**Hand-over note: visit to the appliance supplier**

The customer builds household appliances for a large electronics manufacturer. That manufacturer wants a robot floor cleaner that finds its way by laser and vacuums and mops in one pass. It is meant for flats with hard floors, rugs and pets.

Volume is 50,000 a year. It is a middle-priced product. The manufacturer reopens the price every year, so they want few special parts and little hand work.

What they need:

- It turns round in a 370 mm gap, passes under furniture 110 mm high and weighs no more than 3 kg dry.
- It crosses 15 mm door sills and drives at 0.25 m/s or more.
- Suction is 3,000 Pa. It holds at least 0.7 L of dust and 0.25 L of water, and wetting stops when the robot stops.
- It runs 2.5 hours on a charge. The label is to say 11.2 W average draw.
- It recharges within 6 hours on the manufacturer's existing dock. This gives 15 V, 1 A through two sprung pins that touch the robot from below, 64 mm apart and 50 mm behind its front edge.
- It sweeps to within 5 mm of a skirting board.
- It notices stairs, and notices furniture at a head-on push of 5 N or less.
- Owners empty it and clear hair from everything that sweeps, without tools.
- It can be used without a phone.
- IEC 60335-2-2 applies. The housing round battery and main electronics must be self-extinguishing.

Fine dust, hair and mop water get everywhere underneath. The customer has had returns for hair in drives and for leaks, so expect questions on both.

Processes and suppliers are ours to choose.

# The design

## What the floor asks of it

I aim at 2.67 kg dry, 2.92 kg with water, or 28.6 N. If two drive wheels carried all of it, each would take 14.3 N.

A 66 mm wheel at 87 rpm gives 9.1 rad/s × 33 mm = 0.30 m/s. On a 15 mm sill the contact edge lies √(33² − 18²) = 27.7 mm ahead of the axle. Lifting 14.3 N there takes 0.40 N m per wheel.

## Fitting the tall things under 110 mm

| Choice | Taken | Why the other loses |
|---|---|---|
| Plan | Round, 335 mm, axle through the centre | A square front of the same width turns in 335 × √2 = 474 mm |
| Scanner | At the rear | In the middle, its 40 mm and a 4 mm cap leave 66 mm for the bin, whose cover now tops out at 74.6. That costs 0.13 L, and the bin could not lift out |
| Reduction | Four stages of 13:36, 58.8:1 | Three stages need 51-tooth gears, at module 0.5 26 mm across against 19 |
| Cells | Three in series | Four reach 16.8 V, above the dock. Two would draw 8.9 A at peak, above the plug's 8.5 A |
| Water | Pump | A wick goes on wetting when the robot stops |

The bin sits between the wheels, with roller, battery and caster ahead of it. The battery's 320 g, 82 mm ahead of the axle, helps to balance scanner and blower behind.

## Keeping wheels and roller on the floor

Each wheel hangs on an arm that pivots 58 mm ahead of its axle and drops 26 mm. A 10 N spring pulls 42.5 mm above the pivot, so it presses the wheel down with 10 × 42.5 / 58 = 7.3 N. That is below the 10 N or more estimated on a wheel, so on flat floor the arms stay on their upper stops and the belly keeps its 11 mm.

The roller hangs in a tray on two trunnions and floats 5 mm by its own weight. Its motor stands 40.5 mm from the roller's axis to clear the hood. A 13:48 gear stage and a 16:32 belt bridge that distance, 7.4:1 in all.

## Drives

A 12 V motor with 6,500 rpm no-load speed gives 12 / 681 = 17.6 mN m/A. The 10,000 rpm brush motor gives 11.5. I assume 66 % efficiency for four gear stages and 90 % for gear and belt.

| Axis | Needs | Gets at its current limit |
|---|---|---|
| Wheel | 0.40 N m on the sill | 0.85 A × 17.6 × 58.8 × 0.66 = 0.58 N m |
| Side brush | 0.03 N m (estimate) | 0.275 A × 11.5 × 58.8 × 0.66 = 0.12 N m |
| Roller | 0.06 N m, 0.15 in a jam (estimates) | 1.5 A × 17.6 × 7.4 × 0.9 = 0.18 N m |

At 0.58 N m the last wheel gear sees 40 N on its teeth. With 4.4 mm of face, module 0.8 and a form factor of 0.35, that is 33 MPa. Moist PA6 yields at about 45 MPa; tooth life is to be tested. The inner axle bush reaches past the wheel's mid-plane, so the wheel's load does not overhang its bearings.

Wheels and side brushes share one compound gear, ten per robot, and one motor pinion. That helps in the yearly price talks. Closed gear cases are meant to keep hair out.

## Getting over the sill

The bumper's lowest edge is at 15.5 mm. Behind it the chassis rises forward as a 33° cone, which lifts the nose. Sleds beside the caster wheel and skids on the roller guard carry the belly on, and a ramp leads the cloth.

The drive wheels are the doubtful part. By friction alone they would need tan 57° = 1.5, so the tread blocks must catch the edge.

## Air and water

Air runs from roller hood through a rubber bellows, bin, filters and duct to the blower. Its 46 mm impeller at 24,000 rpm has a tip speed of 58 m/s. Then ρu² is 4.0 kPa, of which 3,000 Pa is three quarters.

The tank clips under the rear. Two O-ringed spigots join it to the pump circuit, and water returns through a drip tube to the cloth.

## Power and leads

The label's 11.2 W over 2.5 h would need 28 Wh. I don't trust that average with a rug under the roller, so the pack holds 11.1 V × 4.4 Ah = 48.8 Wh. All drives at their limits and the electronics draw 5.95 A, behind a 7 A fuse.

Leads to blower, pump, scanner and rear cliff sensors run between bin well and wheel housings. Each wheel lead ends 25 mm from the arm's pivot, so a full swing moves it only 11 mm.

## Pieces, materials and processes

At 50,000 a year, moulds and dies pay.

| Pieces | Material and process | What that asks of the shape |
|---|---|---|
| Chassis, top shell, battery door | PC-ABS V0, injection moulded | Draft; slides for pivot holes, outlet window and exhaust slots |
| Bumper, lid, covers, housings, gear cases, tray, tank | ABS, injection moulded | Bush seats reamed after moulding; tank base welded on |
| Dust bin, light frame, bumper window | PC, injection moulded | Window in infrared grade, gated clear of the sensors' view |
| Compound gears, idler, pulley, caster fork, lid hinges | Acetal, injection moulded | Compound gears and idler run directly on pins |
| Pinions, output gears, caster wheel | PA6, injection moulded | First and last meshes pair PA6 with acetal |
| Tyres; brush hubs | TPE over the ABS hub; TPU | Hubs drilled for tufts |
| Bellows, blades, guard lip, flap | EPDM, moulded, extruded or die cut | Constant sections where cut |
| Axles, roller shaft, caster stem | C10C steel, cold headed, zinc plated | Head and round shank, stepped or grooved |
| Leaf spring; contacts | Stainless 301; brass C260, stamped | Constant thickness |
| Gaskets, pad, cloth, felt | Foam, fabric, felt, die cut | Flat blanks; the cloth's front is then pressed up |

Motors, scanner, blower, pump, battery, bushes, bearing, belt and sensors are bought. Apart from the motors' M2.5 screws, two sizes of thread-forming screw serve every screwed joint.

## Assembly and service

Wheel arms, side drives, tray, bin and tank are built aside. Sensors, contacts, caster and tray go into the chassis first. Arms, housings, side drives, duct, blower, pump and main board follow from above.

The bin goes into its well, then the top shell is plugged in and screwed from below. The bumper slides on from the front, and a strip underneath captures it. Battery, roller, brushes and tank come last.

The bin lifts out through the lid. Roller guard, caster wheel, filter and tank unclip, and the side brushes pull off. The wheel arms are pinned into the chassis, so changing one means opening the robot.

## Check against the brief

| Target | Verdict |
|---|---|
| 370 mm gap, 110 mm height, 3 kg | Met: 335 mm (soft bristles bend) and 98 mm. The 2.67 kg is an aim, to be confirmed by weighing all parts |
| 15 mm sill | To be tested; wheel grip is the risk. If the tread blocks slip on the edge, they must be deeper or the wheels larger |
| 0.25 m/s | Met at 11.1 V: 0.30 m/s; with a nearly flat pack to be tested |
| 3,000 Pa | Missed at the pack's 11.1 V: 3,000 × (11.1 / 12)² = 2,570 Pa before losses to the nozzle, which are to be tested. The blower must be wound to cover these and a nearly flat pack, and the fuse checked for its higher current |
| 0.7 L dust, 0.25 L water | Met: about 0.8 L of dust clear of filter and cover. The tank holds 146 cm² × 1.8 cm, less 6 cm³ for baffles, tubes and finger scoop, or 0.257 L. Its plug lies on the roof, under a hollow in the chassis. Sunk into the roof, it would keep 1.6 mm of air above the filler's lower edge, some 0.02 L, and miss the 0.25 L |
| Wetting stops | To be tested; up to 19 mm of water stands against the pump's valves. If it opens them, the circuit needs a siphon break or shut-off valve |
| 2.5 h | Missed at full suction: the pack allows 19.5 W on average, and the blower alone then takes 20 W. At reduced suction it isn't shown: with gear losses the drives take 9.6 W from their motors and the scanner takes 1.5 W, which leaves 8.4 W for motor losses, electronics and blower. These must be measured, and the loads cut if that is too little. A pack big enough for full suction would overrun the 6 h recharge, so the controller keeps full suction for rugs; may 2.5 h be counted that way? |
| 11.2 W average | Missed at rated loads: wheels, brushes and roller take 7.5 W at their shafts and the scanner 1.5 W, before motor losses and blower. Question to the buyer: may the label give the measured average? |
| 6 h recharge | 4.4 Ah / 0.82 A = 5.4 h; the final taper is to be tested |
| Dock pins | Met: pads 64 mm apart, centred 49.5 mm behind the front edge |
| 5 mm from skirting | To be tested; alongside the board, new bristles reach to about 1 mm with the bumper touching it, so the robot must steer within 4 mm of it |
| Stairs | To be tested; four sensors look down ahead. With these alone it could back off a stair, so two more look down between wheels and tank, 52 mm behind the axle. The cloth is past the edge before they see it, so this must be tested with a full tank too; if it tips or can't drive off, the rear sensors must go behind the cloth |
| 5 N push | To be tested; at the latest trip point the leaf spring gives 0.55 N/mm × (2.4 mm preset + 3.4 mm travel) = 3.2 N, and switch levers and friction come on top. Missed where furniture meets the turret cap |
| No tools | To be tested for the side brushes' hold. Screwed on, they would need a tool, so each hub snaps over the head of a screw that stays in the gear. Its hole stretches from 3.6 to 4.2 mm, or 17 %. With 20 MPa assumed for the TPU, its 0.9 mm lip grips with 2/3 × 20 × 0.3 / 1.8 × 10.2 mm² = 23 N. Slope and friction may double that, which a hand can still pull |
| No phone | Met: three keys |
| Hair in drives, leaks | To be tested. Only the side brushes' shafts have felt washers; if hair gets past the wheel axles or roller shaft, these need seals too. O-rings, tank weld and hose ends must be proved tight |
| IEC 60335-2-2, self-extinguishing housing | Missed: from 17.6 to 62 mm above the floor only the ABS bumper closes the body in front, and ABS also covers the key and hinge openings, roller slot and wheel wells. The main board must get a V0 case of its own, as the battery has in the chassis; its cooling and its room between battery bay and key board are to be checked. The rest of the standard is to be tested |
| Price | Not costed |

Two more faults stay open. The turret cap is rigid and has no switch, so low furniture can catch it unnoticed. The cap must yield to a push and trip a switch within 5 N. With a full tank the centre of mass is estimated to move just behind the axle, and the cloth then carries a little weight. If weighing confirms this, mass must move forward to keep the caster down.

The model that follows doesn't have the rewound blower, the main board's case or the yielding cap yet. All three hold up its release.

design.py (build123d, millimetres) builds the pieces and their assembly, and ends with product, the parts list, where each made piece names the folder of its shop programs. Its other words: bodies: what moves as one, the first standing still; joins: how the copies of a body hold; joints: a tree, each at 0 in the pose drawn; stops: copies that meet at the end of a range; couples: gears, screws, belts and cables; followers: pushed along until they touch; rolls: how it runs on the floor; springs: their two ends; cables: drawn only; order: each copy with the way it comes from, and how far; show: about six seconds of the product at work; along: threaded on before the wire is fixed; bends: pressed aside as the other moves; limbs: a latch, tab or flap that bends as part of its piece; yearly: how many are made in a year; spec: the ratings, loads, sizes and flows of such a product; drives: what moves each axis; tools: tool points with their payload. Part 1 of 4:

FILE: design.py
"""Round laser-navigating robot vacuum and mop. x to the right, y forward, z up; origin on the floor under its middle."""
from functools import cache
from math import acos, asin, atan2, cos, degrees, dist, pi, radians, sin, sqrt, tan

from build123d import *


# Moulding and fasteners
WALL, THIN, DRAFT, SHUT_OFF = 2, 1.6, 0.6, 3
LARGE, SMALL = (2.9, 9.5), (2.2, 6.5)  # thread-forming screws: diameter, length
LARGE_BOSS, LARGE_PILOT, LARGE_CLEAR = 6, 2.3, 3.4
SMALL_BOSS, SMALL_PILOT, SMALL_CLEAR = 4.6, 1.7, 2.6
WASHER_T = 0.8
SIDES = (1, -1)  # right, left

# Body
BODY_R, FRONT_R, FRONT_SHIFT = 163, 158, 2
SLANT, SLANT_Y = 156.4, -1.4  # the rear half ends on the line |x| + y = SLANT
BELLY, FLOOR, SEAM, FRONT_RIM = 11, 13, 26, 17.6  # heights
CHIN, CHIN_R, CHIN_ANGLE = (0, -10), 158.5, 33  # the cone that lifts the nose over a 15 mm sill
REAR_FLOOR = SEAM - WALL
SEAT = 15.6  # top of the screw cups on which the modules sit
DECK_UNDER, DECK, RIM_UNDER, RIM, TOP, HEIGHT = 70.3, 72.5, 73.4, 75.5, 78, 98  # heights
GROOVE_R, GROOVE_REAR, GROOVE_CORNER = 155, -114, 17
PANEL_R, PANEL_REAR, PANEL_CORNER, PANEL_T = 150, -108.2, 13, 2.2
CROWN_R, CROWN_DROP = 132, 2.4
PANEL_UNDER = TOP - PANEL_T
CROSS_SEAM, SEAM_GAP = 65, 0.8
SKIRT_Y, SKIRT_Z = 26, 62  # the shell's wall is cut away behind the bumper
TOWER_TOP = 61
EXHAUST_Y, EXHAUST_PITCH, EXHAUST_SLOTS, EXHAUST_Z = -85, 4.4, 6, (40, 62)


def both(*points):
    """The points on the right side, and their mirror images on the left."""
    return [(side * x, *rest) for x, *rest in points for side in SIDES]


def polar(centre, radius, angle):
    return (centre[0] + radius * cos(radians(angle)), centre[1] + radius * sin(radians(angle)))


def bearing(a, b):
    return degrees(atan2(b[1] - a[1], b[0] - a[0]))


def apex(a, from_a, b, from_b, hand):
    """The point at these distances from a and b, left (1) or right (-1) of the line from a to b."""
    base = dist(a, b)
    return polar(a, from_a, bearing(a, b) + hand * degrees(acos((from_a**2 + base**2 - from_b**2) / (2 * from_a * base))))


ORIGIN = (0, 0)
FLOOR_TOWERS, REAR_TOWERS = both((24, 144), (103, 75), (126, -68)), both((50, -146))
COVER_SCREWS, COVER_FOOT = both((50, 126), (70, 68.6), (102, 68.6)), 70.5

# Turret and scanner
TURRET, CAP_R, CAP_RING_R, CAP_SKIRT = (0, -123), 43, 35, 92
CAP_POSTS = [polar(TURRET, 37, a) for a in (30, 150, 230, 310)]
SCANNER_R, SCANNER_Z, SCANNER_TOP, HEAD_R, HEAD_TOP = 35, 54, 65, 30, 94
SCANNER_EARS, SCANNER_MOTOR, SCANNER_BELT_Z = both((33, 33), (38, -22)), (50, 1), 67.5  # from the turret's axis
SCANNER_PULLEYS, SCANNER_SOCKET = (31, 5.2), 67  # radii at the cord, and the mouth of its socket

# Keys
KEYS_Y, KEYS_W, KEYS_L, KEY_PITCH, KEY_RIM = 116, 19, 50, 18.5, 1.2
POWER_W, POWER_L, POWER_R = 11.2, 14.8, 4
KEY_TOP, KEY_FOOT, KEY_PLAY, KEY_TRAVEL = 77.8, 74.4, 0.2, 0.25
KEY_FLANGE = (73, 74)  # 0.4 under the light frame, so that a tall switch is not held down
KEY_BOARD_Z, KEY_BOARD_SIZE, KEY_BOARD_SCREWS = 69, (35, 52), both((14, 0))
TACT_H, BOARD_T = 5, 1.6

# Lid
HINGE_X, HINGE_Y, HINGE_Z, HINGE_W, HINGE_BAR, HINGE_SPAN, LID_OPEN = 86, 77, 73.7, 22, 3.8, 30, 100
HINGE_R, HINGE_SCREW_Y, HINGE_FOOT = (12.8, 16.4), (43, 57), 70.5
STOP_Y, STOP_Z, STOP_T = 66.6, 70.7, 2.2  # the open lid's hinges bear on beams under the front cover
MAGNETS, MAGNET_T = both((85, -97)), 2

# Bumper
BUMPER_R, BUMPER_T, BUMPER_Z, BUMPER_LIP_R, BUMPER_LIP_Z, BUMPER_TRAVEL = 167.5, 2.3, 19.3, 155.5, 72.6, 4  # wall, heights and travel
BUMPER_END = ((156, 8), (166, 2))
WINDOW_Y, WINDOW_Z, WINDOW_R, WINDOW_GAP = 100, (36, 56), (166, 167.4), 0.5  # the gap takes the window's gate mark
APERTURES, APERTURE_W, APERTURE_Z = (-100, -50, 0, 50, 100), 30, (40, 52)
STRIP_SOCKET = (161, 134)  # radius and angle of the sensor strip's socket
STRIP_R, STRIP_Z, STRIP_LIP_Z, STRIP_Y = 160.5, 17.3, 15.5, 42
STRIP_SCREWS, STRIP_BOSS_TOP = both(*[polar(ORIGIN, 163, a) for a in (70, 48, 28)]), 26.1
PEGS, PEG_D, PEG_PLAY, PEG_ROOF = both((131, 76)), 5, (0.3, 1.2), (19.7, 21.6)  # the right slot guides, the left takes up the shrinkage
PUSHER_X, PUSHER_Y, PUSHER_W, PUSHER_TOP = 121.3, 106.2, 5, 34
LEAF_POST, LEAF_Z, LEAF_T, LEAF_W, LEAF_FLAT, LEAF_ARM, LEAF_ANGLE = (0, 151), 33, 0.3, 9, 8, 34.8, 3
LEAF_Y, LEAF_BEND, LEAF_ARM_BEND, LEAF_DROP, LEAF_TAB_W = 157.3, 1.6, 4, 3, 9
LEAF_FREE = 4  # degrees that each arm is bent further than it sits: 1.3 N at rest, 3 N as the switches trip

# Lever switches, Omron D2F-01FL3: they trip 8.5 +-1.2 from their holes. The bumper presses them from 10.7 to 6.7 (6.85 in a hit on one side), a dropped wheel to 6.8
SWITCH_T, SWITCH_PINS, SWITCH_HINGE, SWITCH_LEVER, SWITCH_HUMP, SWITCH_FREE = 5.8, both((3.25, 0)), (-5.4, 5.3), 10.5, 1.3, 22.5
BUMP_SWITCH, BUMP_SWITCH_Z = (116.6, 95.5), 28
DROP_SWITCH, DROP_SWITCH_Z = (103.5, 17.5), 35.5

# Gear train, shared by wheels and side brushes: four stages of 13:36, 58.8:1
PINION_TEETH, WHEEL_TEETH, SHIFT, FINE, COARSE = 13, 36, 0.35, 0.5, 0.8
STAGE = FINE * (PINION_TEETH + WHEEL_TEETH) / 2
LAST_STAGE = COARSE * (PINION_TEETH + WHEEL_TEETH) / 2
CASE_FLOOR, CASE_DEPTH, CASE_COVER = 1.8, 17.4, 1.8  # measured from the motor's face
GEAR_FACE, GEAR_Z, GEAR_STEP, GEAR_L = 3, 2.4, 3.4, 6.6
LAYERS = [GEAR_Z + k * GEAR_STEP for k in range(4)]
GEAR_PIN, GEAR_PIN_L, GEAR_PIN_Z, PIN_SEAT, GEAR_BORE, GEAR_ROOM, END_PLAY = 2, 18, 1, 1.97, 2.15, 10, 0.15
MOTOR_D, MOTOR_SHAFT, MOTOR_BOSS, MOTOR_SCREW_R = 24.4, 2, 6.4, 8.5
WHEEL_MOTOR_L, SIDE_MOTOR_L = 30.8, 18.5

# Drive wheels; places in the gear case are (forward, up) from the axle
WHEEL_R, WHEEL_W, TRACK, RIM_R, TREADS = 33, 16, 244, 28.5, 24
ARM_X, PIVOT_Y, PIVOT_Z, ARM_SWING = 131, 58, 20, 25
PIVOT = (PIVOT_Y, PIVOT_Z - WHEEL_R)
PIVOT_D, PIVOT_HOLE, PIVOT_L, PIVOT_X, SLEEVE_X = 4, 3.92, 30, 109.8, (112.9, 136.7)
WHEEL_MOTOR, SHROUD_R, SHROUD_L = (48, 12), 14.3, 25
WHEEL_THIRD = polar(ORIGIN, LAST_STAGE, 10)
WHEEL_SECOND = polar(WHEEL_THIRD, STAGE, 50)
WHEEL_FIRST = apex(WHEEL_SECOND, STAGE, WHEEL_MOTOR, STAGE, -1)
WHEEL_TRAIN = [WHEEL_MOTOR, WHEEL_FIRST, WHEEL_SECOND, WHEEL_THIRD, ORIGIN]
WHEEL_MOTOR_TURN = bearing(WHEEL_FIRST, WHEEL_MOTOR) + 90
WHEEL_COVER_SCREWS = [(-14.5, 12), (16, -11), (54, 16)]
HORN, SPRING_X, SPRING_POST_Y, SPRING_D, PEG_R = (54, 29.5), 139, -33, 7, 2
AXLE_D, AXLE_SEAT_D, HEX_AF, HEX_L, AXLE_Z, AXLE_BOSS_Z, BUSH_D = 5, 4, 8, 4, -12.5, -9.7, 9
HOUSING_X, HOUSING_REAR, HOUSING_FRONT, HOUSING_TOP, UP_STOP = (110.5, 133, 154.4), -38.6, 24, 69.3, 52
FENDER_Y, FENDER_Z, CHEEK_Z, CURB_Y, CURB_TOP = 35, 55, 58.5, 35.7, 22.5  # with the motor's shroud between them, fender and curb close the wheel well in front
HOUSING_SCREWS = [(120, -41), (144, -41), (108.2, 13)]

# Side brushes; places in the gear case are (inboard, forward) from the brush
BRUSH, BRUSH_ANGLE, BRUSH_Z = (98, 100), 39, (3.8, 9.6)
HUB_R, TUFT_ROOT, TUFT_D, TUFT_SLOPE, TUFT_SET, TUFT_L = 9.5, (9, 7), 3.2, 13, 8.5, 59.5  # unbent, a tuft would end 6.4 below the floor
SIDE_Z = SEAT + CASE_COVER + CASE_DEPTH
SIDE_THIRD = polar(ORIGIN, STAGE, -22)
SIDE_SECOND = polar(SIDE_THIRD, STAGE, 28)
SIDE_FIRST = polar(SIDE_SECOND, STAGE, 93)
SIDE_MOTOR = polar(SIDE_FIRST, STAGE, 198)
SIDE_TRAIN = [SIDE_MOTOR, SIDE_FIRST, SIDE_SECOND, SIDE_THIRD, ORIGIN]
SIDE_MOTOR_TURN, SIDE_SCREWS = 90, [(-3, -13), (34.5, 8), (-0.5, 13)]
JOURNAL_D, SQUARE, SQUARE_L, BRUSH_NECK, OUTPUT_BORE_L, OUTPUT_SEAT = 7, 4.6, 3.1, 3.5, 7, LAYERS[3] - END_PLAY

# Roller; places in its gear case are (forward, up) from its axis
ROLLER_Y, ROLLER_R, ROLLER_L, CORE_R = 32, 19, 150, 10
CHAMBER_R, TRAY_T, TRAY_RIM, TRAY_END, TRAY_X = 20.5, 1.8, -12.5, -91.5, 77
TRAY_PIVOT, TRUNNION_D, TRUNNION_X, TRAY_ARM = (38, 4), 5, 98, (3, -2.5, 4.5)  # the tray trails from two trunnions; its left arm: thickness, lower edge, reach past the axis
SADDLE_X, SADDLE_TOP, KEEPERS = (92.9, 95.5), 25.7, both((97.6, 64.6))  # a screw and washer keep each trunnion in its saddle
TRAY_STOP, TRAY_STOP_D, TRAY_STOP_X, TRAY_STOP_TOP = (-15.3, -2), 4, 99.5, 24  # a peg at each end, between the chassis and a notch in the wheel housing: the roller floats 5 mm
NOZZLE_W, NOZZLE_Z, NOZZLE_Y = 60, (1, 16), -23.9
LATCH_X, LATCH_W, LEDGE_Y, LEDGE_Z = (41, 69), 8, 23.3, -3.5  # rear and front pair
SKID_X, SKID_T, SKID_L, SKID_H, GUARD_TAB, FINGER_ROOM = 63, 2, 10.5, 6.6, (6.5, 16), (-108.3, 35, 19, 18)  # the finger's room: end, middle, width, roof
END_CAP, END_CAP_X = 13, (-84.5, -77)
ROLLER_MODULE, ROLLER_TEETH, PULLEY_TEETH, BELT_PITCH, BELT_C, BELT_W = 0.6, 48, (16, 32), 2, 30.6, 6  # GT2 belt, 110 long
ROLLER_MOTOR = (38, 14)
ROLLER_IDLER = apex(ORIGIN, BELT_C, ROLLER_MOTOR, ROLLER_MODULE * (PINION_TEETH + ROLLER_TEETH) / 2, 1)
ROLLER_MOTOR_TURN = bearing(ROLLER_IDLER, ROLLER_MOTOR) + 90
ROLLER_CASE_DEPTH, PULLEY_Z, ROLLER_BOSS_Z, IDLER_PIN_Z, IDLER_PIN_L = 13.8, 6.6, -1.6, -0.8, 16
TRAY_SCREWS, ROLLER_COVER_SCREWS = [(-17.5, 17), (-3, 25.3)], [(-11.5, 10), (30, -1), (45.5, 12)]
BLADE_T, BLADE_L = 1.5, 144

# Caster
CASTER, CASTER_R, CASTER_TRAIL, FORK_R, FORK_Z, CASTER_SEAT, CASTER_TOP = (0, 127), 9, 5, 17.6, (10.5, 22.5), 26, 50
CASTER_PIN, CASTER_HUB, SLED_X, SLED_Z = (3, 20), 15.4, (8.1, 10.3), 3
THRUST_R, THRUST_H = 3, 0.5  # the fork bears on a narrow ring, so that it swivels lightly

# Bin and air path
WELL_X, WELL_Y, WELL_T, WELL_TOP = 104.2, (-78.6, 5.2), 2.6, 70
BIN_X, BIN_Y, BIN_TOP, BIN_COVER_Z, BIN_RIB_X = 103.4, (-74.6, 3), 71.7, 73, 88  # 0.9 litres
BIN_KEY, WELL_KEY = 14, 16  # the rear left corner of both is cut off, so that the bin goes in one way only
BIN_CATCH_W, BIN_CATCH_Z, BIN_LATCH_W, BIN_LATCH_TIP = 16, (59.5, 63), 24, 53.5
BIN_HINGE_X, BIN_HINGE_BACK, KNUCKLE_R, KNUCKLE_W = 70, 3.3, 2.6, 11.6
INLET_Z, FLAP_Z, FLAP_L, FLAP_T, FLAP_OPEN = (24.5, 35), 36.5, 16, 0.5, 60
LAND_W, LAND_Z, LAND_H = 74, (39.5, 45.5, 48.5), 1.4  # a ramp above the inlet follows the bellows' lip as the tray rises: foot, crest and end
FILTER_SIZE, FILTER_Z, FILTER_DEPTH, FILTER_FLANGE, FILTER_RIM, FILTER_BEAD = (100, 36), 40, 13.1, 1.8, 4, (16, 5)
FILTER_EAR = (10, 16, 2.2)  # length, width, and how far it stands off the bin
OUTLET_W, OUTLET_Z, ARCH_TOP = 52, (28.5, 48), 50
DUCT_Y, DUCT_FOOT, DUCT_LOW, DUCT_HIGH, DUCT_SCREWS = -83.5, SEAM + 1, 36.8, 52, [(38, -90), (-30, -139), (-99, -96)]
BLOWER, BLOWER_R, BLOWER_Z, BLOWER_H, BLOWER_EAR_Z = (-66, -112), 29, 38.2, 28, 46
BLOWER_EARS = [polar(ORIGIN, 33.5, a) for a in (38, -28, 185)]

# Water
TANK_Y, TANK_X, TANK_R, TANK_Z, TANK_BASE = -82.2, 124, 162.5, (4.4, 24), 2.8  # 0.25 litres
PORTS, FILLER, FILLER_D, TANK_LATCH = [(54, -90), (54, -99)], (8, -132), 10, (127, -88)
TANK_LATCH_W, TANK_MAGNETS, WELD_BEAD = 10, both((14, -150)), (0.7, 0.4)
PLUG_TAB, TETHER_L, SCOOP_Z = 16, 22, 19
RAMP_X, RAMP_ANGLE, RAMP_L, RAMP_NOSE, CLOTH_T, CLOTH_BEND, TAPE_T = 119.5, 15, 22, 13, 3.2, 6, 0.8
SPIGOT_D, SEAL_ROOT, SEAL_Z, SPIGOT_TOP = 6.3, 4.4, (29.7, 31.7), 33
PORT_D, PORT_TOP, NIPPLE_TOP, PUMP, PUMP_Z = 6.7, 33.4, 42, (96, -94.5), 28
PUMP_SCREWS, PUMP_EAR_Z = [(-6, -13), (21, 0)], 31

# Electrics
BATTERY, BATTERY_SIZE, BAY_TOP, BATTERY_PAD = (-14, 82.1), (88, 47, 34.5), 50.1, 4  # 143 cm3, with 8 % of room to swell
BATTERY_PLUG, PLUG_BAY_TOP, COUPLER, COUPLER_Z = (45.5, 96.2), 36, (5.3, 12.9), (21.5, 28, 44.9)  # Molex Micro-Fit 3.0, 3 poles
DOOR_SCREWS = [(-64, 86), (36, 79)]
BOARD_Y, BOARD_SIZE, BOARD_Z = 100, (120, 76), 56.5
BAY_BOSSES, BOARD_TOWERS = [(-46, 78), (24, 78)], both((54, 116))
CLIFF_R, CLIFF_ANGLES, CLIFF_EAR, CLIFF_Z = 144.5, (72.5, 36, 107.5, 144, -21, 201), 7.5, 17.5  # the last two watch for stairs in reverse
CONTACT, CONTACT_SIZE, CONTACT_T, CONTACT_Z, CONTACT_SCREW = (32, 118), (15, 18), 0.8, (10.2, 17.5), 12.6
CONTACT_LIP, CONTACT_EAR = 4, 3.5
SPEAKER, SPEAKER_R, SPEAKER_Z = (-77, 73), 11.5, FLOOR + 1
CHANNEL_X, CABLE_GRIPS = 109.7, (-2, -30)  # ribs on the bin well pinch the leads against the wheel housings


# ---------------------------------------------------------------- outlines and features


def discs(points, d):
    with BuildSketch() as sketch:
        with Locations(*points):
            Circle(d / 2)
    return sketch.sketch


def disc(r, at=ORIGIN):
    return discs([at], 2 * r)


def rects(points, w, h, r=0):
    with BuildSketch() as sketch:
        with Locations(*points):
            RectangleRounded(w, h, r) if r else Rectangle(w, h)
    return sketch.sketch


def rect(x0, x1, y0, y1, r=0):
    return rects([((x0 + x1) / 2, (y0 + y1) / 2)], abs(x1 - x0), abs(y1 - y0), r)


def slots(points, length, width, turn=90):
    with BuildSketch() as sketch:
        with Locations(*points):
            SlotOverall(length, width, rotation=turn)
    return sketch.sketch


def poly(*points):
    with BuildSketch() as sketch:
        with BuildLine():
            Polyline(*points, close=True)
        make_face()
    return sketch.sketch


def hexagon(flats):
    with BuildSketch() as sketch:
        RegularPolygon(flats / 2, 6, major_radius=False)
    return sketch.sketch


def rounded(outline, r, *near):
    """The outline with a radius on the corners nearest these points."""
    with BuildSketch() as sketch:
        add(outline)
        fillet([sketch.vertices().sort_by_distance((*p, 0))[0] for p in near], r)
    return sketch.sketch


def hull(*circles):
    """The outline that a belt takes round these circles (x, y, r)."""
    outer = [max(circles, key=lambda c: c[0] * cos(radians(a)) + c[1] * sin(radians(a)) + c[2]) for a in range(0, 360, 3)]
    ring = [c for c, before in zip(outer, outer[-1:] + outer) if c != before]
    pairs = list(zip(ring, ring[1:] + ring[:1]))
    normals = [bearing(a, b) - degrees(acos((a[2] - b[2]) / dist(a[:2], b[:2]))) for a, b in pairs]
    with BuildSketch() as sketch:
        with BuildLine():
            for k, (a, b) in enumerate(pairs):
                CenterArc(a[:2], a[2], normals[k - 1] % 360, (normals[k] - normals[k - 1]) % 360)
                Line(polar(a, a[2], normals[k]), polar(b, b[2], normals[k]))
        make_face()
    return sketch.sketch


def prism(outline, z0, z1, lean=DRAFT, on=Plane.XY):
    """The outline, true at z0, drawn to z1 with its sides leaning in by the draft angle."""
    solids, way = [], 1 if z1 > z0 else -1
    for face in outline.faces():
        with BuildPart() as feature:
            extrude(on.offset(z0) * face, abs(z1 - z0), dir=on.z_dir * way)
            if lean:
                sides = [f for f in feature.faces() if abs(f.normal_at().dot(on.z_dir)) < 0.5]
                draft(sides, Plane(on.offset(z0).origin, z_dir=on.z_dir * way), lean)
        solids += feature.solids()
    return solids


def pad(outline, z0, z1, lean=DRAFT, on=Plane.XY):
    add(prism(outline, z0, z1, lean, on))


def pocket(outline, z0, z1, lean=DRAFT, on=Plane.XY):
    add(prism(outline, z0, z1, lean, on), mode=Mode.SUBTRACT)


def holes(points, d, z0, z1, on=Plane.XY):
    pocket(discs(points, d), z0, z1, 0, on)


def pilots(points, d, mouth, floor):
    """Deep holes for thread-forming screws, drafted from their mouth."""
    pocket(discs(points, d + 0.1), mouth, floor)


def waisted(point, d, z0, z1):
    """A running bore that two core pins form, one from each end."""
    for end in (z0, z1):
        pocket(disc(d / 2 + lean_over(abs(z1 - z0) / 2), point), end, (z0 + z1) / 2)


def lead_in(points, d, z, way, size=0.4):
    """A chamfer in the mouth of holes that run from z the way given."""
    with Locations(*[Location((x, y, z), (0, 0 if way > 0 else 180, 0)) for x, y in points]):
        Cone(d / 2 + size, d / 2 - 0.1, size + 0.1, align=(Align.CENTER, Align.CENTER, Align.MIN), mode=Mode.SUBTRACT)


def turned(section):
    """A half section (radius, height) revolved about z; the seam of its faces lies at the rear."""
    with BuildPart() as solid:
        revolve(Plane(origin=(0, 0, 0), x_dir=(0, -1, 0), z_dir=(-1, 0, 0)) * section, Axis.Z)
    return solid.part


def lean_over(height):
    return height * tan(radians(DRAFT))


ACROSS = Plane.YZ  # outlines in (y, z), drawn along +x
FROM_REAR = Plane.XZ  # outlines in (x, z), drawn along -y


# ---------------------------------------------------------------- outer skin


def rear_half(inset=0, front=10):
    edge = SLANT - inset * sqrt(2)
    return poly((edge - front, front), (front - edge, front), (-200, edge - 200), (-200, -200), (200, -200), (200, edge - 200))


def plan(inset=0, shift=0):
    return disc(FRONT_R - inset, (0, -shift)) + (disc(BODY_R - inset) & rear_half(inset))


def deck_recess(grow=0):
    """The sunk part of the deck, in which lid and front cover stand."""
    radius, rear = GROOVE_R + grow, GROOVE_REAR - grow
    basin = rounded(disc(radius) & rect(-200, 200, rear, 200), GROOVE_CORNER + grow, *both((105, rear)))
    land = poly((-58, rear - 1.1), (58, rear - 1.1), (36, rear + 7.3), (-36, rear + 7.3))
    return basin - land - disc(CAP_R - grow, TURRET)


def rim_hollow():
    return (disc(BODY_R - 3) & rear_half(WALL, -12)) - deck_recess(WALL)


def bin_opening():
    return rect(-WELL_X - 0.7, WELL_X + 0.7, WELL_Y[0] - 0.4, WELL_Y[1] + 0.6, 3) + hinge_notches() + latch_notch()


def hinge_notches():
    """Room for the hinges of the bin's cover."""
    return rects(both((BIN_HINGE_X, WELL_Y[0] - 0.6)), GEAR_PIN_L + 3, 5.6)


def latch_notch():
    return rects([(0, WELL_Y[1] + 1.6)], BIN_LATCH_W + 3, 6)


def hinge_slots(grow=0):
    return rects(both((HINGE_X, 63.5)), HINGE_W + 1 + 2 * grow, 51 + 2 * grow, 1)


def stop_beams(grow=0):
    return rects(both((HINGE_X, STOP_Y)), HINGE_SPAN + 2 + 2 * grow, STOP_T + 2 * grow)


def exhaust_slots():
    return slots([(EXHAUST_Y - k * EXHAUST_PITCH, sum(EXHAUST_Z) / 2) for k in range(EXHAUST_SLOTS)], EXHAUST_Z[1] - EXHAUST_Z[0], 2.2)


def scanner_screws():
    return [(TURRET[0] + x, TURRET[1] + y) for x, y in SCANNER_EARS]


def make_top_shell():
    top_r = BODY_R - lean_over(RIM - SEAM)
    with BuildPart() as shell:
        pad(disc(FRONT_R), SEAM, DECK)
        wall = rounded(poly((0, SEAM), (BODY_R, SEAM), (top_r, RIM), (0, RIM)), 1.5, (top_r, RIM))
        add(turned(wall) & prism(rear_half(0, SLANT_Y + 0.4), SEAM, RIM + 1)[0])
        pocket(plan(WALL), SEAM, DECK_UNDER)
        pocket(rim_hollow(), DECK_UNDER, RIM_UNDER)
        pocket(deck_recess(), RIM, DECK, 1)
        pocket(rect(-170, 170, SKIRT_Y, 170), SEAM, SKIRT_Z, SHUT_OFF)
        for side in SIDES:  # crease across the groove, where the rear half begins
            pocket(poly(*[(side * x, y) for x, y in ((154.9, -0.9), (150.5, 3.5), (150.5, 2.6), (154.9, -1.8))]), DECK, DECK - 0.4, 0)
        pocket(exhaust_slots(), -170, -100, 0, ACROSS)
        # turret: a dam round the scanner's head keeps spills out
        pad(disc(HEAD_R + 3.5, TURRET), RIM, RIM + 4.5)
        pocket(disc(HEAD_R + 1.5, TURRET), RIM_UNDER, RIM + 4.5)
        holes(CAP_POSTS, SMALL_CLEAR, DECK_UNDER, RIM)
        # bosses under the deck
        pad(discs(FLOOR_TOWERS, LARGE_BOSS), DECK_UNDER, TOWER_TOP)
        pad(discs(REAR_TOWERS, LARGE_BOSS), RIM_UNDER, TOWER_TOP)
        pilots(FLOOR_TOWERS, LARGE_PILOT, TOWER_TOP, DECK_UNDER + 0.5)
        pilots(REAR_TOWERS, LARGE_PILOT, TOWER_TOP, RIM_UNDER + 0.5)
        for ears, under in ((scanner_screws()[:2], DECK_UNDER), (scanner_screws()[2:], RIM_UNDER)):
            pad(discs(ears, SMALL_BOSS), under, SCANNER_TOP)
            holes(ears, SMALL_PILOT, SCANNER_TOP, under + 0.5)
        pad(discs(COVER_SCREWS, 8.6), DECK_UNDER, COVER_FOOT - 1.8)
        holes(COVER_SCREWS, SMALL_BOSS + 0.5, COVER_FOOT, DECK)
        holes(COVER_SCREWS, SMALL_CLEAR, COVER_FOOT - 2, DECK)
        pocket(stop_beams(0.3), DECK, COVER_FOOT, 0)
        # hinge saddles, magnet seats and openings
        pad(rects(both((HINGE_X, HINGE_Y)), HINGE_SPAN + 4, 7.6, 1), DECK, PANEL_UNDER - 0.3)
        groove = slots([(HINGE_Y, HINGE_Z + 3)], HINGE_BAR + 6.2, HINGE_BAR + 0.2)
        for side in SIDES:
            pocket(groove, side * HINGE_X - HINGE_SPAN / 2 - 0.2, side * HINGE_X + HINGE_SPAN / 2 + 0.2, 0, ACROSS)
        pad(discs(MAGNETS, 9), DECK, DECK + 0.8)
        holes(MAGNETS, 6.1, DECK + 0.8 - MAGNET_T, DECK + 1)
        key_opening = rects([(0, KEYS_Y)], KEY_BOARD_SIZE[0] + 1.5, KEY_BOARD_SIZE[1] + 1.5, 4)
        pocket(bin_opening() + hinge_slots() + key_opening, TOP, DECK_UNDER - 1, 0)
    return shell.part


def crown(inset=0):
    """The raised panel's body: flat, rolling off toward its rim."""
    top, edge = TOP - inset, PANEL_R - inset
    radius = ((PANEL_R - CROWN_R) ** 2 + CROWN_DROP**2) / (2 * CROWN_DROP)
    with BuildSketch() as section:
        with BuildLine():
            roll = JernArc((CROWN_R, top), (1, 0), radius, -degrees(asin((edge - 0.3 - CROWN_R) / radius)))
            Polyline(roll @ 1, (edge, DECK), (0, DECK), (0, top), (CROWN_R, top))
        make_face()
    return turned(section.sketch)


def lid_plan(inset=0):
    rear = PANEL_REAR + inset
    corner = sqrt((PANEL_R - inset) ** 2 - rear**2)
    bite = poly(*[(x, y) for x, y in ((-200, rear), (200, rear), (200, CROSS_SEAM - SEAM_GAP / 2 + 5 * inset), (-200, CROSS_SEAM - SEAM_GAP / 2 + 5 * inset))])
    shape = rounded(disc(PANEL_R + 0.1 - inset) & bite, PANEL_CORNER - inset, *both((corner, rear)))
    return shape - disc(CAP_R + 1.2 + inset, TURRET)


def hinge_screws():
    return both(*[(HINGE_X, y) for y in HINGE_SCREW_Y])


def finger_notches():
    """Under the lid's rear edge."""
    return [crown(PANEL_T) & solid for solid in prism(rects(both((72, PANEL_REAR)), 24, 6), DECK, TOP, 3)]


def make_lid():
    with BuildPart() as lid:
        add(crown() & prism(lid_plan(), DECK, TOP + 1)[0])
        add(crown(PANEL_T) & prism(lid_plan(WALL), DECK, TOP, 1)[0], mode=Mode.SUBTRACT)
        pad(rects([(0, y) for y in (12, 28, *HINGE_SCREW_Y)], 250, 1.3), PANEL_UNDER, DECK + 0.4)  # ribs ahead of the bin
        pad(rects(both((HINGE_X, sum(HINGE_SCREW_Y) / 2)), 1.3, HINGE_SCREW_Y[1] - HINGE_SCREW_Y[0]), PANEL_UNDER, HINGE_FOOT)
        add(finger_notches(), mode=Mode.SUBTRACT)
        pad(discs(hinge_screws(), SMALL_BOSS), PANEL_UNDER, HINGE_FOOT)
        holes(hinge_screws(), SMALL_PILOT, HINGE_FOOT, PANEL_UNDER + 0.3)
        pad(discs(MAGNETS, 8.6), PANEL_UNDER, PANEL_UNDER - MAGNET_T)
        holes(MAGNETS, 6.1, PANEL_UNDER - MAGNET_T, PANEL_UNDER)
    return lid.part


def make_front_cover():
    edge = CROSS_SEAM + SEAM_GAP / 2
    key_screws = [(x, KEYS_Y + y) for x, y in KEY_BOARD_SCREWS]
    with BuildPart() as cover:
        add(crown() & prism(rect(-200, 200, edge, 200), DECK, TOP + 1)[0])
        add(crown(PANEL_T), mode=Mode.SUBTRACT)
        pad(discs(COVER_SCREWS, SMALL_BOSS), PANEL_UNDER + 0.3, COVER_FOOT)
        pad(discs(key_screws, SMALL_BOSS), PANEL_UNDER, KEY_BOARD_Z)
        pad(rects(both((HINGE_X - HINGE_SPAN / 2 - 4.5, 98), (HINGE_X + HINGE_SPAN / 2 + 4.5, 80)), 1.3, 26), PANEL_UNDER, DECK + 0.3)  # ribs beside the hinges
        pad(stop_beams(), PANEL_UNDER, STOP_Z)
        holes(COVER_SCREWS, SMALL_PILOT, COVER_FOOT, PANEL_UNDER + 0.2)
        holes(key_screws, SMALL_PILOT, KEY_BOARD_Z, PANEL_UNDER + 0.2)
        pocket(slots([(0, KEYS_Y)], KEYS_L + 0.3, KEYS_W + 0.3), DECK, TOP, 0)
    return cover.part


def make_lid_hinge():
    """Gooseneck in (y, z) about the hinge's axis, drawn along z."""
    inner, outer = HINGE_R
    stop = (STOP_Y + STOP_T / 2 - HINGE_Y, STOP_Z - HINGE_Z)
    leg = bearing(ORIGIN, stop) % 360 + degrees(asin(HINGE_BAR / 2 / dist(ORIGIN, stop))) + LID_OPEN
    foot = HINGE_FOOT - HINGE_Z
    neck = (disc(outer) - disc(inner)) & poly(ORIGIN, polar(ORIGIN, 40, 191), (-20, -40), polar(ORIGIN, 40, leg))
    shape = neck + hull((*ORIGIN, HINGE_BAR / 2), (*polar(ORIGIN, outer - HINGE_BAR / 2 - 0.1, leg), HINGE_BAR / 2)) + rect(HINGE_SCREW_Y[0] - HINGE_Y - 3.8, -inner - 0.5, foot - 3.6, foot)
    with BuildPart() as hinge:
        for way in SIDES:
            pad(shape, 0, way * HINGE_W / 2)
            pad(disc(HINGE_BAR / 2 - 0.14), way * HINGE_W / 2, way * HINGE_SPAN / 2)
        holes([(y - HINGE_Y, 0) for y in HINGE_SCREW_Y], SMALL_CLEAR, -foot - 1, -foot + 3, FROM_REAR)
        holes([(y - HINGE_Y, 0) for y in HINGE_SCREW_Y], 4.8, 1.8 - foot, 4 - foot, FROM_REAR)
    return hinge.part


def key_bars(grow=0):
    """The lit ring round the power key, and its two ties to the rim."""
    ring = rects([ORIGIN], POWER_W + 2 * (KEY_RIM + grow), POWER_L + 2 * (KEY_RIM + grow), POWER_R + KEY_RIM + grow)
    return ring + rects([ORIGIN], KEYS_W, KEY_RIM + 2 * grow)


def key_field(inset):
    return slots([ORIGIN], KEYS_L - 2 * inset, KEYS_W - 2 * inset)


def make_light_frame():
    with BuildPart() as frame:
        pad(key_field(0), KEY_FOOT, KEY_TOP)
        pocket(key_field(KEY_RIM) - key_bars() + rects([ORIGIN], POWER_W, POWER_L, POWER_R), KEY_TOP, KEY_FOOT)
        pad(rects(both((KEYS_W / 2 + 0.8, 9), (KEYS_W / 2 + 0.8, -9)), 2.2, 6), PANEL_UNDER, KEY_BOARD_Z)  # legs on the key board
    return frame.part


def key(face, flange, hollow, stem):
    with BuildPart() as cap:
        pad(flange, *KEY_FLANGE, 0)
        pad(face, KEY_FLANGE[1], KEY_TOP)
        pocket(hollow, KEY_FLANGE[0], KEY_TOP - THIN)
        pad(disc(2.8, stem), KEY_TOP - THIN, KEY_BOARD_Z + TACT_H - 1)  # lightly grips the switch's plunger; the flange keeps the key captive
        holes([stem], 3.44, KEY_BOARD_Z, KEY_BOARD_Z + TACT_H)
        holes([stem], 2.6, KEY_BOARD_Z, KEY_TOP - THIN)
        lead_in([stem], 3.44, KEY_BOARD_Z + TACT_H - 1, 1, 0.3)
    return cap.part


def make_power_key():
    size = lambda grow: rects([ORIGIN], POWER_W + 2 * grow, POWER_L + 2 * grow, POWER_R + grow)
    return key(size(-KEY_PLAY), size(0.6), size(-1.5), ORIGIN)


def make_end_key():
    ahead = rect(-20, 20, 0, 40)
    face = (key_field(KEY_RIM + KEY_PLAY) - key_bars(KEY_PLAY)) & ahead
    flange = (key_field(KEY_RIM - 0.6) - key_bars(KEY_PLAY - 0.1)) & rect(-20, 20, 0.5, 40)
    return key(face, flange, key_field(KEY_RIM + 1.4) & rect(-20, 20, POWER_L / 2 + 2.7, 40), (0, KEY_PITCH))


def make_turret_cap():
    """Built about the turret's axis."""
    posts = [(x - TURRET[0], y - TURRET[1]) for x, y in CAP_POSTS]
    under = HEIGHT - PANEL_T
    section = poly((0, HEIGHT), (CAP_RING_R - 0.8, HEIGHT), (CAP_RING_R - 0.6, HEIGHT - 0.4), (CAP_RING_R, HEIGHT - 0.4), (CAP_RING_R + 0.2, HEIGHT), (CAP_R - 0.15, HEIGHT),
                   (CAP_R, CAP_SKIRT), (CAP_R - 1.8, CAP_SKIRT), (CAP_R - 1.95, under), (0, under))
    with BuildPart() as cap:
        add(turned(rounded(section, 1.2, (CAP_R, HEIGHT))))
        pad(discs(posts, 6), under, RIM)
        pilots(posts, SMALL_PILOT, RIM, under - 0.5)
    return cap.part


def bumper_half():
    (x0, y0), (x1, y1) = BUMPER_END
    slope = (y1 - y0) / (x1 - x0)
    corners = [(150, y0 + slope * (150 - x0)), (x1, y1), (180, y1), (180, 180)]
    return poly(*corners, *[(-x, y) for x, y in reversed(corners)])


def band(radii, heights, ahead, bevel=0):
    """Part of a ring, ahead of the line y = ahead."""
    (inner, outer), (low, high) = radii, heights
    return turned(poly((inner, low), (outer, low + bevel), (outer, high - bevel), (inner, high))) & prism(rect(-200, 200, ahead, 200), 0, HEIGHT, 0)[0]


def apertures():
    return rects([(x, sum(APERTURE_Z) / 2) for x in APERTURES], APERTURE_W, APERTURE_Z[1] - APERTURE_Z[0], 2)


def make_bumper():
    top = RIM - 0.2
    outer, inner = BUMPER_R - lean_over(top - BUMPER_Z), BUMPER_R - BUMPER_T - lean_over(BUMPER_LIP_Z - BUMPER_Z)
    section = poly((BUMPER_R, BUMPER_Z), (outer, top), (BUMPER_LIP_R + 0.1, top), (BUMPER_LIP_R, BUMPER_LIP_Z), (inner, BUMPER_LIP_Z), (BUMPER_R - BUMPER_T, BUMPER_Z))
    section = rounded(rounded(rounded(section, 3, (outer, top)), 1, (inner, BUMPER_LIP_Z)), 0.8, (BUMPER_LIP_R, top))
    with BuildPart() as bumper:
        add(turned(section) & prism(bumper_half(), BUMPER_Z, TOP)[0])
        add(band((WINDOW_R[0], 170), (WINDOW_Z[0] - WINDOW_GAP, WINDOW_Z[1] + WINDOW_GAP), WINDOW_Y - WINDOW_GAP), mode=Mode.SUBTRACT)
        pocket(apertures(), -175, -100, 0, FROM_REAR)
        inside = disc(BUMPER_R - 1)
        for x, y in STRIP_SCREWS:  # bosses for the strip
            pad((disc(SMALL_BOSS / 2, (x, y)) + rects([(x, y + 6)], SMALL_BOSS - 0.2, 12)) & inside, BUMPER_Z, STRIP_BOSS_TOP)
        holes(STRIP_SCREWS, SMALL_PILOT, BUMPER_Z, STRIP_BOSS_TOP)
        pushers = rects(both((PUSHER_X, PUSHER_Y + 0.8)), PUSHER_W, THIN) + rects(both((PUSHER_X, PUSHER_Y + 6)), THIN, 11)
        pad(pushers & inside, BUMP_SWITCH_Z, PUSHER_TOP)  # press the bump switches
    return bumper.part


def make_bumper_window():
    with BuildPart() as window:
        add(band(WINDOW_R, WINDOW_Z, WINDOW_Y, 0.06))
    return window.part


def make_bumper_strip():
    """Its lip shields the screw heads and clears a 15 mm sill; its two ears lie under the chassis's roofs."""
    section = poly((STRIP_R, BUMPER_Z), (STRIP_R + 0.1, STRIP_Z), (BUMPER_R - 2.2, STRIP_Z), (BUMPER_R - 2.1, STRIP_LIP_Z), (BUMPER_R - 1.2, STRIP_LIP_Z), (BUMPER_R - 0.1, STRIP_LIP_Z + 1.2), (BUMPER_R, BUMPER_Z))
    with BuildPart() as strip:
        add(turned(section) & prism(rect(-200, 200, STRIP_Y, 200), BUMPER_Z, 0)[0])
        pad(slots(both((PEGS[0][0] + 10, PEGS[0][1])), 29, 9, 0) & disc(STRIP_R + 1), BUMPER_Z, STRIP_Z, 0)
        pad(discs(PEGS, PEG_D), BUMPER_Z, PEG_ROOF[1] + 0.6)
        holes(PEGS, 2, STRIP_Z, PEG_ROOF[1] - 1)
        holes(STRIP_SCREWS, SMALL_CLEAR, STRIP_Z, BUMPER_Z)
    return strip.part


def make_leaf_spring():
    """Returns the bumper; built about its screw, with the tab's underside on z = 0."""
    back = LEAF_Y - LEAF_POST[1]
    top = -LEAF_DROP
    radius = LEAF_ARM_BEND
    centre = (LEAF_FLAT, back + LEAF_T + radius)
    line = lambda r: [polar(centre, r, -90), polar(centre, r, LEAF_ANGLE / 2 - 90), polar(centre, r, LEAF_ANGLE - 90)]
    near, far = line(radius), line(radius + LEAF_T)
    with BuildPart() as leaf:
        with BuildSketch(Plane.XY.offset(top)):
            with BuildLine():
                Polyline(near[0], (0, near[0][1]), (0, far[0][1]), far[0])
                ThreePointArc(*near)
                ThreePointArc(*far)
                Polyline(near[2], polar(near[2], LEAF_ARM, LEAF_ANGLE), polar(far[2], LEAF_ARM, LEAF_ANGLE), far[2])
            make_face()
            mirror(about=Plane.YZ)
        extrude(amount=LEAF_W, dir=(0, 0, -1))
        tab = rounded(rect(-LEAF_TAB_W / 2, back + LEAF_T, top, LEAF_T), LEAF_BEND + LEAF_T, (back, 0)) - rounded(rect(-9, back, -9, 0), LEAF_BEND, (back, 0))
        pad(tab, -LEAF_TAB_W / 2, LEAF_TAB_W / 2, 0, ACROSS)
        holes([ORIGIN], LARGE_CLEAR, -1, 1)
    return leaf.part


# ---------------------------------------------------------------- chassis


def side_screws():
    return both(*[(BRUSH[0] - u, BRUSH[1] + v) for u, v in SIDE_SCREWS])


def cups():
    return side_screws() + both(*HOUSING_SCREWS)


def cliff_screws():
    return [polar(ORIGIN, CLIFF_R - CLIFF_EAR, a) for a in CLIFF_ANGLES]


def contact_screws():
    return both((CONTACT[0] + CONTACT_SCREW, CONTACT[1]))


def pump_screws():
    return [(PUMP[0] + x, PUMP[1] + y) for x, y in PUMP_SCREWS]


def bay(grow=0):
    return rects([BATTERY], BATTERY_SIZE[0] + 1.4 + 2 * grow, BATTERY_SIZE[1] + 1.4 + 2 * grow, 2 + grow)


def plug_bay(grow=0):
    """Beside the battery, behind its door."""
    return rects([(BATTERY_PLUG[0] - 7.5, BATTERY_PLUG[1])], 26 + 2 * grow, 17.6 + 2 * grow, 2 + grow)


def door_ears(grow=0):
    (left, y_left), (right, y_right) = DOOR_SCREWS
    return slots([(left + 3, y_left), (right - 3, y_right)], 13 + 2 * grow, 7 + 2 * grow, 0)


def keyed(half, ends, cut, r, grow):
    """A rounded rectangle with its rear left corner cut off."""
    x, rear, front, cut = half + grow, ends[0] - grow, ends[1] + grow, cut + grow * (2 - sqrt(2))
    corners = [(x, rear), (x, front), (-x, front), (-x, rear + cut), (cut - x, rear)]
    return rounded(poly(*corners), r + grow, *corners)


def well(grow=0):
    return keyed(WELL_X, WELL_Y, WELL_KEY, 2, grow)


def wheel_opening(side):
    return poly(*[(side * x, y) for x, y in ((112.5, -36.5), (131, -36.5), (131, -24), (152.6, -24), (152.6, 24), (150.9, 35.5), (112.5, 35.5))])


def tray_arch():
    return rect(-LATCH_X[0] - 9, LATCH_X[0] + 9, WELL_Y[1] - 3, WELL_Y[1] + WELL_T + 2)


def tray_opening():
    front = ROLLER_Y + LEDGE_Y
    slot = rect(TRAY_END - 1.5, TRAY_X + 18, WELL_Y[1] + WELL_T + 0.1, bay(WALL).bounding_box().min.Y)
    return slot + rects(both((LATCH_X[1], front)), LATCH_W + 7.6, 6) + rects(both((SKID_X, front + SKID_L / 2)), SKID_T + 1.6, SKID_L + 2)


def finger_room(grow=0):
    """Over the tab of the roller's guard."""
    end, middle, width, _ = FINGER_ROOM
    return rect(end - grow, TRAY_END - grow, middle - width / 2 - grow, middle + width / 2 + grow)


def peg_bays(grow=0):
    """Open below and outward, for the ears of the bumper's strip."""
    x, y = PEGS[0]
    return rects(both((x + 14.2, y - BUMPER_TRAVEL / 2)), 40 + 2 * grow, BUMPER_TRAVEL + 11 + 2 * grow, 4 + grow)


def chin(inset=0):
    """The room under the sloping nose."""
    foot, low, run = CHIN_R - inset * tan(radians(CHIN_ANGLE / 2)), BELLY + inset, 12
    cone = Pos(*CHIN) * turned(poly((foot, low), (foot + run + 2, low), (foot + run, low + run * tan(radians(CHIN_ANGLE)))))
    return cone & prism(rect(-200, 200, 0, 200), BELLY, SEAM, SHUT_OFF)[0]


def tank_room():
    return rect(-200, 200, -200, WELL_Y[0] - WELL_T - 0.1)


def outlet_window():
    return rect(-OUTLET_W / 2, OUTLET_W / 2, *OUTLET_Z, 2)

def make_chassis():
    step = WELL_Y[0] - WELL_T
    with BuildPart() as chassis:
        pad(plan(-0.15, FRONT_SHIFT), BELLY, SEAM)
        pocket(tank_room(), BELLY, REAR_FLOOR, SHUT_OFF)
        pocket(plan(WALL, FRONT_SHIFT) & rect(-200, 200, WELL_Y[0] - 0.3, 200), SEAM, FLOOR)
        pocket(rect(-200, 200, SKIRT_Y, 200), SEAM, FRONT_RIM)
        add(chin(WALL) & prism(plan(WALL / 2, FRONT_SHIFT) & rect(-200, 200, SKIRT_Y, 200), FLOOR, FRONT_RIM)[0])
        add([hood & prism(plan(-0.15, FRONT_SHIFT), BELLY, SEAM)[0] for hood in prism(peg_bays(1.8), BELLY, PEG_ROOF[1])])
        pad((disc(BODY_R - WALL - 0.3) - disc(BODY_R - 2 * WALL)) & rect(-118, 118, -200, -100), SEAM, SEAM + 2)  # locates the top shell
        # bin well, battery bay and caster well
        pad(well(WELL_T), FLOOR, WELL_TOP)
        pocket(well(lean_over(WELL_TOP - FLOOR)), WELL_TOP, FLOOR)
        face, back = BIN_Y[1] + 0.1, WELL_Y[1] + 1
        wedge = prism(poly((face, FLOOR), (face + lean_over(50 - FLOOR), 50), (back, 62), (back, FLOOR)), -WELL_X, WELL_X, 0, ACROSS)[0]
        add([wedge & rib for rib in prism(rects(both((BIN_RIB_X, WELL_Y[1])), 2.6, 10), FLOOR, 62)])  # they press the bin onto its filter gasket
        pad(rects(both(*[(CHANNEL_X - 2.5, y) for y in CABLE_GRIPS]), 3.4, 2.4), FLOOR, WELL_TOP - 4)
        pocket(hinge_notches(), WELL_TOP, WELL_TOP - 5, SHUT_OFF)
        pocket(latch_notch(), WELL_TOP, BIN_LATCH_TIP - 1, SHUT_OFF)
        pad(finger_room(WALL), FLOOR, FINGER_ROOM[3] + WALL)
        pad(bay(WALL), FLOOR, BAY_TOP + 1.8)
        pad(plug_bay(WALL), FLOOR, PLUG_BAY_TOP + 1.8)
        pad(door_ears(1.7), FLOOR, FLOOR + 1.6)
        pad(disc(FORK_R + 3.1, CASTER), FLOOR, CASTER_SEAT + WALL)
        pad(disc(4.2, CASTER), CASTER_SEAT + WALL, CASTER_TOP)
        holes([(0, sum(BIN_Y) / 2)], 8, FLOOR - 0.6, FLOOR)  # clears the gate mark under the bin
        # screw towers, cups and bosses
        pad(discs(FLOOR_TOWERS, 10.6), FLOOR, TOWER_TOP)
        pad(discs(REAR_TOWERS, 10.6), SEAM, TOWER_TOP)
        pad(discs(BOARD_TOWERS, 8), FLOOR, BOARD_Z - 5)
        pad(discs(BOARD_TOWERS + BAY_BOSSES, SMALL_BOSS + 0.4), BAY_TOP + 1, BOARD_Z)
        pad(discs(cups(), 10), FLOOR, SEAT)
        pad(discs(cliff_screws() + contact_screws(), SMALL_BOSS), FLOOR, CLIFF_Z)
        pad(discs(DOOR_SCREWS, SMALL_BOSS), FLOOR, FLOOR + 5.5)
        pad(disc(LARGE_BOSS / 2, LEAF_POST), FLOOR, LEAF_Z)
        pad(rects([(0, LEAF_POST[1] - 3)], 3.6, 2.6), FLOOR, CASTER_SEAT + WALL)
        pad(discs(DUCT_SCREWS, SMALL_BOSS), SEAM, DUCT_LOW - THIN)
        pad(discs(pump_screws(), SMALL_BOSS), SEAM, PUMP_EAR_Z)
        pad(discs(KEEPERS, LARGE_BOSS), FLOOR, SADDLE_TOP)
        y, z = ROLLER_Y + TRAY_PIVOT[0], ROLLER_R + TRAY_PIVOT[1]
        for side in SIDES:
            # saddle of the tray's trunnion, fork of the wheel arm's pivot, curbs round the wheel, stand of the bump switch
            pad(rect(side * SADDLE_X[0], side * SADDLE_X[1], y - 5, y + 5), FLOOR, SADDLE_TOP)
            pocket(hull((y, z, TRUNNION_D / 2 + 0.1), (y, z + 6, TRUNNION_D / 2 + 0.2)), side * (SADDLE_X[0] - 1), side * (TRUNNION_X + 0.5), 0, ACROSS)
            for x0, x1 in ((SLEEVE_X[0] - 3, SLEEVE_X[0] - 0.2), (SLEEVE_X[1] + 0.2, SLEEVE_X[1] + 3)):
                pad(rect(side * x0, side * x1, PIVOT_Y - 5.5, PIVOT_Y + 5.5), FLOOR, PIVOT_Z + 4.5)
            holes([(PIVOT_Y, PIVOT_Z)], PIVOT_HOLE, side * 105, side * 145, ACROSS)
            pad(rect(side * HOUSING_X[0], side * 135, HOUSING_REAR, HOUSING_FRONT) - rect(side * 112.3, side * 140, HOUSING_REAR + 1.9, 40), FLOOR, SEAT)
            pad(rect(side * HOUSING_X[0], side * (ARM_X - 0.5), HOUSING_FRONT + 0.3, CURB_Y + 1.8) - rect(side * 112.3, side * 140, 0, CURB_Y), FLOOR, CURB_TOP)
            pins = [(side * BUMP_SWITCH[0] + u, BUMP_SWITCH[1]) for u, _ in SWITCH_PINS]
            pad(rects([(u, v + 0.5) for u, v in pins], 2.6, 5), FLOOR, BUMP_SWITCH_Z)
            pad(discs(pins, 1.9), BUMP_SWITCH_Z, BUMP_SWITCH_Z + SWITCH_T - 1, 0)
        pad(rect(-HOUSING_X[0] - 1, FINGER_ROOM[0] - 1, HOUSING_FRONT + 0.3, CURB_Y + 1.8), FLOOR, FINGER_ROOM[3] + WALL)  # joins the finger's hood to the left curb
        pad(discs(TANK_MAGNETS, 8.6), SEAM, SEAM + 1.4)
        pad(plug_room(WALL), SEAM, SEAM + THIN, 0)
        pad(discs(PORTS, 10), SEAM, PORT_TOP + THIN)
        pad(discs(PORTS, 3.6), PORT_TOP + THIN, NIPPLE_TOP)
        # speaker seat and grille
        pad(disc(SPEAKER_R + 1.6, SPEAKER), FLOOR, SPEAKER_Z + 1.3)
        holes([SPEAKER], 2 * SPEAKER_R + 0.2, SPEAKER_Z, SPEAKER_Z + 2)
        holes([SPEAKER], 2 * SPEAKER_R - 4, FLOOR, SPEAKER_Z)
        holes([SPEAKER] + [polar(SPEAKER, 3.9 * ring, 60 * k / ring) for ring in (1, 2) for k in range(6 * ring)], 2.4, BELLY, FLOOR)
        # what opens toward the underside
        pocket(bay(), BELLY, BAY_TOP)
        pocket(plug_bay(), BELLY, PLUG_BAY_TOP)
        pocket(door_ears(0.2), BELLY, FLOOR - 0.2, 0)
        pocket(disc(FORK_R + 1.2, CASTER), BELLY, CASTER_SEAT)
        pocket(discs(FLOOR_TOWERS, 7.2), BELLY, TOWER_TOP - WALL)
        pocket(discs(REAR_TOWERS, 7.2), REAR_FLOOR, TOWER_TOP - WALL)
        pocket(discs(BOARD_TOWERS, 4.6), BELLY, BOARD_Z - 7)
        holes(cups(), 6.6, BELLY, SEAT - WALL)
        holes(PORTS, PORT_D, REAR_FLOOR, PORT_TOP)  # for 4 x 1.5 O-rings, squeezed 20 %
        pocket(discs(PORTS, PORT_D + 0.8), REAR_FLOOR, SEAL_Z[0] - 0.6, 4.4)
        holes(TANK_MAGNETS, 6.1, REAR_FLOOR, REAR_FLOOR + MAGNET_T)
        pocket(plug_room(), REAR_FLOOR, REAR_FLOOR + THIN, 0)
        pocket(tray_arch(), BELLY, ARCH_TOP, SHUT_OFF)
        pocket(finger_room(), BELLY, FINGER_ROOM[3], SHUT_OFF)
        pocket(peg_bays(), BELLY, PEG_ROOF[0], SHUT_OFF)
        add(chin(), mode=Mode.SUBTRACT)
        # openings
        pocket(tray_opening(), BELLY, FLOOR, 0)
        pocket(wheel_opening(1) + wheel_opening(-1), SEAT, BELLY)
        pocket(rects(both(CONTACT), CONTACT_SIZE[0] + 0.6, CONTACT_SIZE[1] + 0.6), BELLY, FLOOR, 0)
        for (x, y), play in zip(PEGS, PEG_PLAY):
            pocket(slots([(x, y - BUMPER_TRAVEL / 2)], PEG_D + BUMPER_TRAVEL + 0.1, PEG_D + play), *PEG_ROOF, 0)
        for a in CLIFF_ANGLES:
            pocket(Rot(0, 0, a) * rects([(CLIFF_R, 0)], 5.4, 12.4, 1), BELLY, FLOOR, 0)
        pocket(rects(both((TANK_LATCH[0] - 0.7, TANK_LATCH[1])), 3.6, 8.6), REAR_FLOOR, SEAM, 0)
        pocket(rects([BATTERY_PLUG], COUPLER[0] + 0.2, COUPLER[1] + 0.2), PLUG_BAY_TOP, PLUG_BAY_TOP + 2, 0)
        pocket(outlet_window(), -WELL_Y[0] - 1, -step + 1, 0, FROM_REAR)
        holes(both(BRUSH), JOURNAL_D + 4.2, BELLY, FLOOR)
        waisted(CASTER, 4.1, CASTER_SEAT, CASTER_TOP)
        holes(PORTS, 1.6, SEAM, NIPPLE_TOP)
        holes(cups(), LARGE_CLEAR, BELLY, SEAT)
        holes(FLOOR_TOWERS + REAR_TOWERS, LARGE_CLEAR, TOWER_TOP - WALL, TOWER_TOP)
        pilots(KEEPERS, LARGE_PILOT, SADDLE_TOP, FLOOR)
        pilots([LEAF_POST], LARGE_PILOT, LEAF_Z, FLOOR + 2.5)
        holes(BAY_BOSSES, SMALL_PILOT, BAY_TOP + 1, BOARD_Z)
        holes(BOARD_TOWERS, SMALL_PILOT, BAY_TOP - 1, BOARD_Z)
        holes(cliff_screws() + contact_screws(), SMALL_PILOT, BELLY, CLIFF_Z)
        holes(DOOR_SCREWS, SMALL_PILOT, BELLY, FLOOR + 5.5)
        pilots(DUCT_SCREWS, SMALL_PILOT, DUCT_LOW - THIN, SEAM)
        holes(pump_screws(), SMALL_PILOT, SEAM - 0.6, PUMP_EAR_Z)
    return chassis.part


def make_battery_door():
    with BuildPart() as door:
        pad(bay(-0.25) + plug_bay(-0.25) + door_ears(), BELLY, FLOOR - 0.2, 0)
        holes(DOOR_SCREWS, SMALL_CLEAR, BELLY, FLOOR)
    return door.part


def make_charging_contact():
    """Strip with a short lip turned up at one end and a raised screw ear at the other; built about the middle of its pad."""
    half, (low, high), t = CONTACT_SIZE[0] / 2, CONTACT_Z, CONTACT_T
    section = poly((-half, low + CONTACT_LIP), (-half, low), (half, low), (half, high), (CONTACT_SCREW + CONTACT_EAR, high), (CONTACT_SCREW + CONTACT_EAR, high + t), (half - t, high + t), (half - t, low + t), (t - half, low + t), (t - half, low + CONTACT_LIP))
    section = rounded(section, 2 * t, (-half, low), (half, low), (half - t, high + t))
    section = rounded(section, t, (t - half + 0.1, low + t + 0.1), (half - t - 0.1, low + t + 0.1), (half + 0.1, high - 0.1))
    with BuildPart() as contact:
        pad(section, -CONTACT_SIZE[1] / 2, CONTACT_SIZE[1] / 2, 0, FROM_REAR)
        holes([(CONTACT_SCREW, 0)], SMALL_CLEAR, high - 1, high + 1)
    return contact.part


# ---------------------------------------------------------------- gears and gear cases


@cache
def teeth(module, count, shift=0):
    """Involute outline, 20 degrees, with a tooth on +x; a pair has 0.18 module of backlash."""
    pitch, pressure = module * count / 2, radians(20)
    base, root, tip = pitch * cos(pressure), pitch + module * (shift - 1.25), pitch + module * (shift + 1)
    involute = lambda r: tan(acos(base / r)) - acos(base / r)
    half = lambda r: degrees((pi / 2 + 2 * shift * tan(pressure) - 0.09) / count + involute(pitch) - involute(max(r, base)))
    radii = [root, base, 0.65 * base + 0.35 * tip, tip]
    flank = lambda k, hand: [polar(ORIGIN, r, 360 * k / count + hand * half(r)) for r in radii]
    with BuildSketch() as sketch:
        with BuildLine():
            for k in range(count):
                up, down, following = flank(k, -1), flank(k, 1), flank(k + 1, -1)
                ThreePointArc(*up[1:])
                Line(up[3], down[3])
                ThreePointArc(*down[1:])
                Polyline(down[1], down[0], following[0], following[1])
        make_face()
    return sketch.sketch


def gear_pair(module, length):
    with BuildPart() as gear:
        pad(teeth(FINE, WHEEL_TEETH, -SHIFT), 0, GEAR_FACE, 0)
        pad(teeth(module, PINION_TEETH, SHIFT), GEAR_FACE, length, 0)
        holes([ORIGIN], GEAR_BORE, 0, length)
    return gear.part


def pinion(module, face, shaft):
    with BuildPart() as gear:
        pad(teeth(module, PINION_TEETH, SHIFT), 0, face, 0)
        holes([ORIGIN], shaft - 0.1, 0, face)  # on the motor's knurl
        lead_in([ORIGIN], shaft - 0.1, 0, 1, 0.3)
    return gear.part


def make_motor_pinion():
    return pinion(FINE, GEAR_FACE + 0.5, MOTOR_SHAFT)


def make_compound_gear():
    return gear_pair(FINE, GEAR_L)


def make_wheel_third_gear():
    return gear_pair(COARSE, CASE_DEPTH - END_PLAY - LAYERS[2])
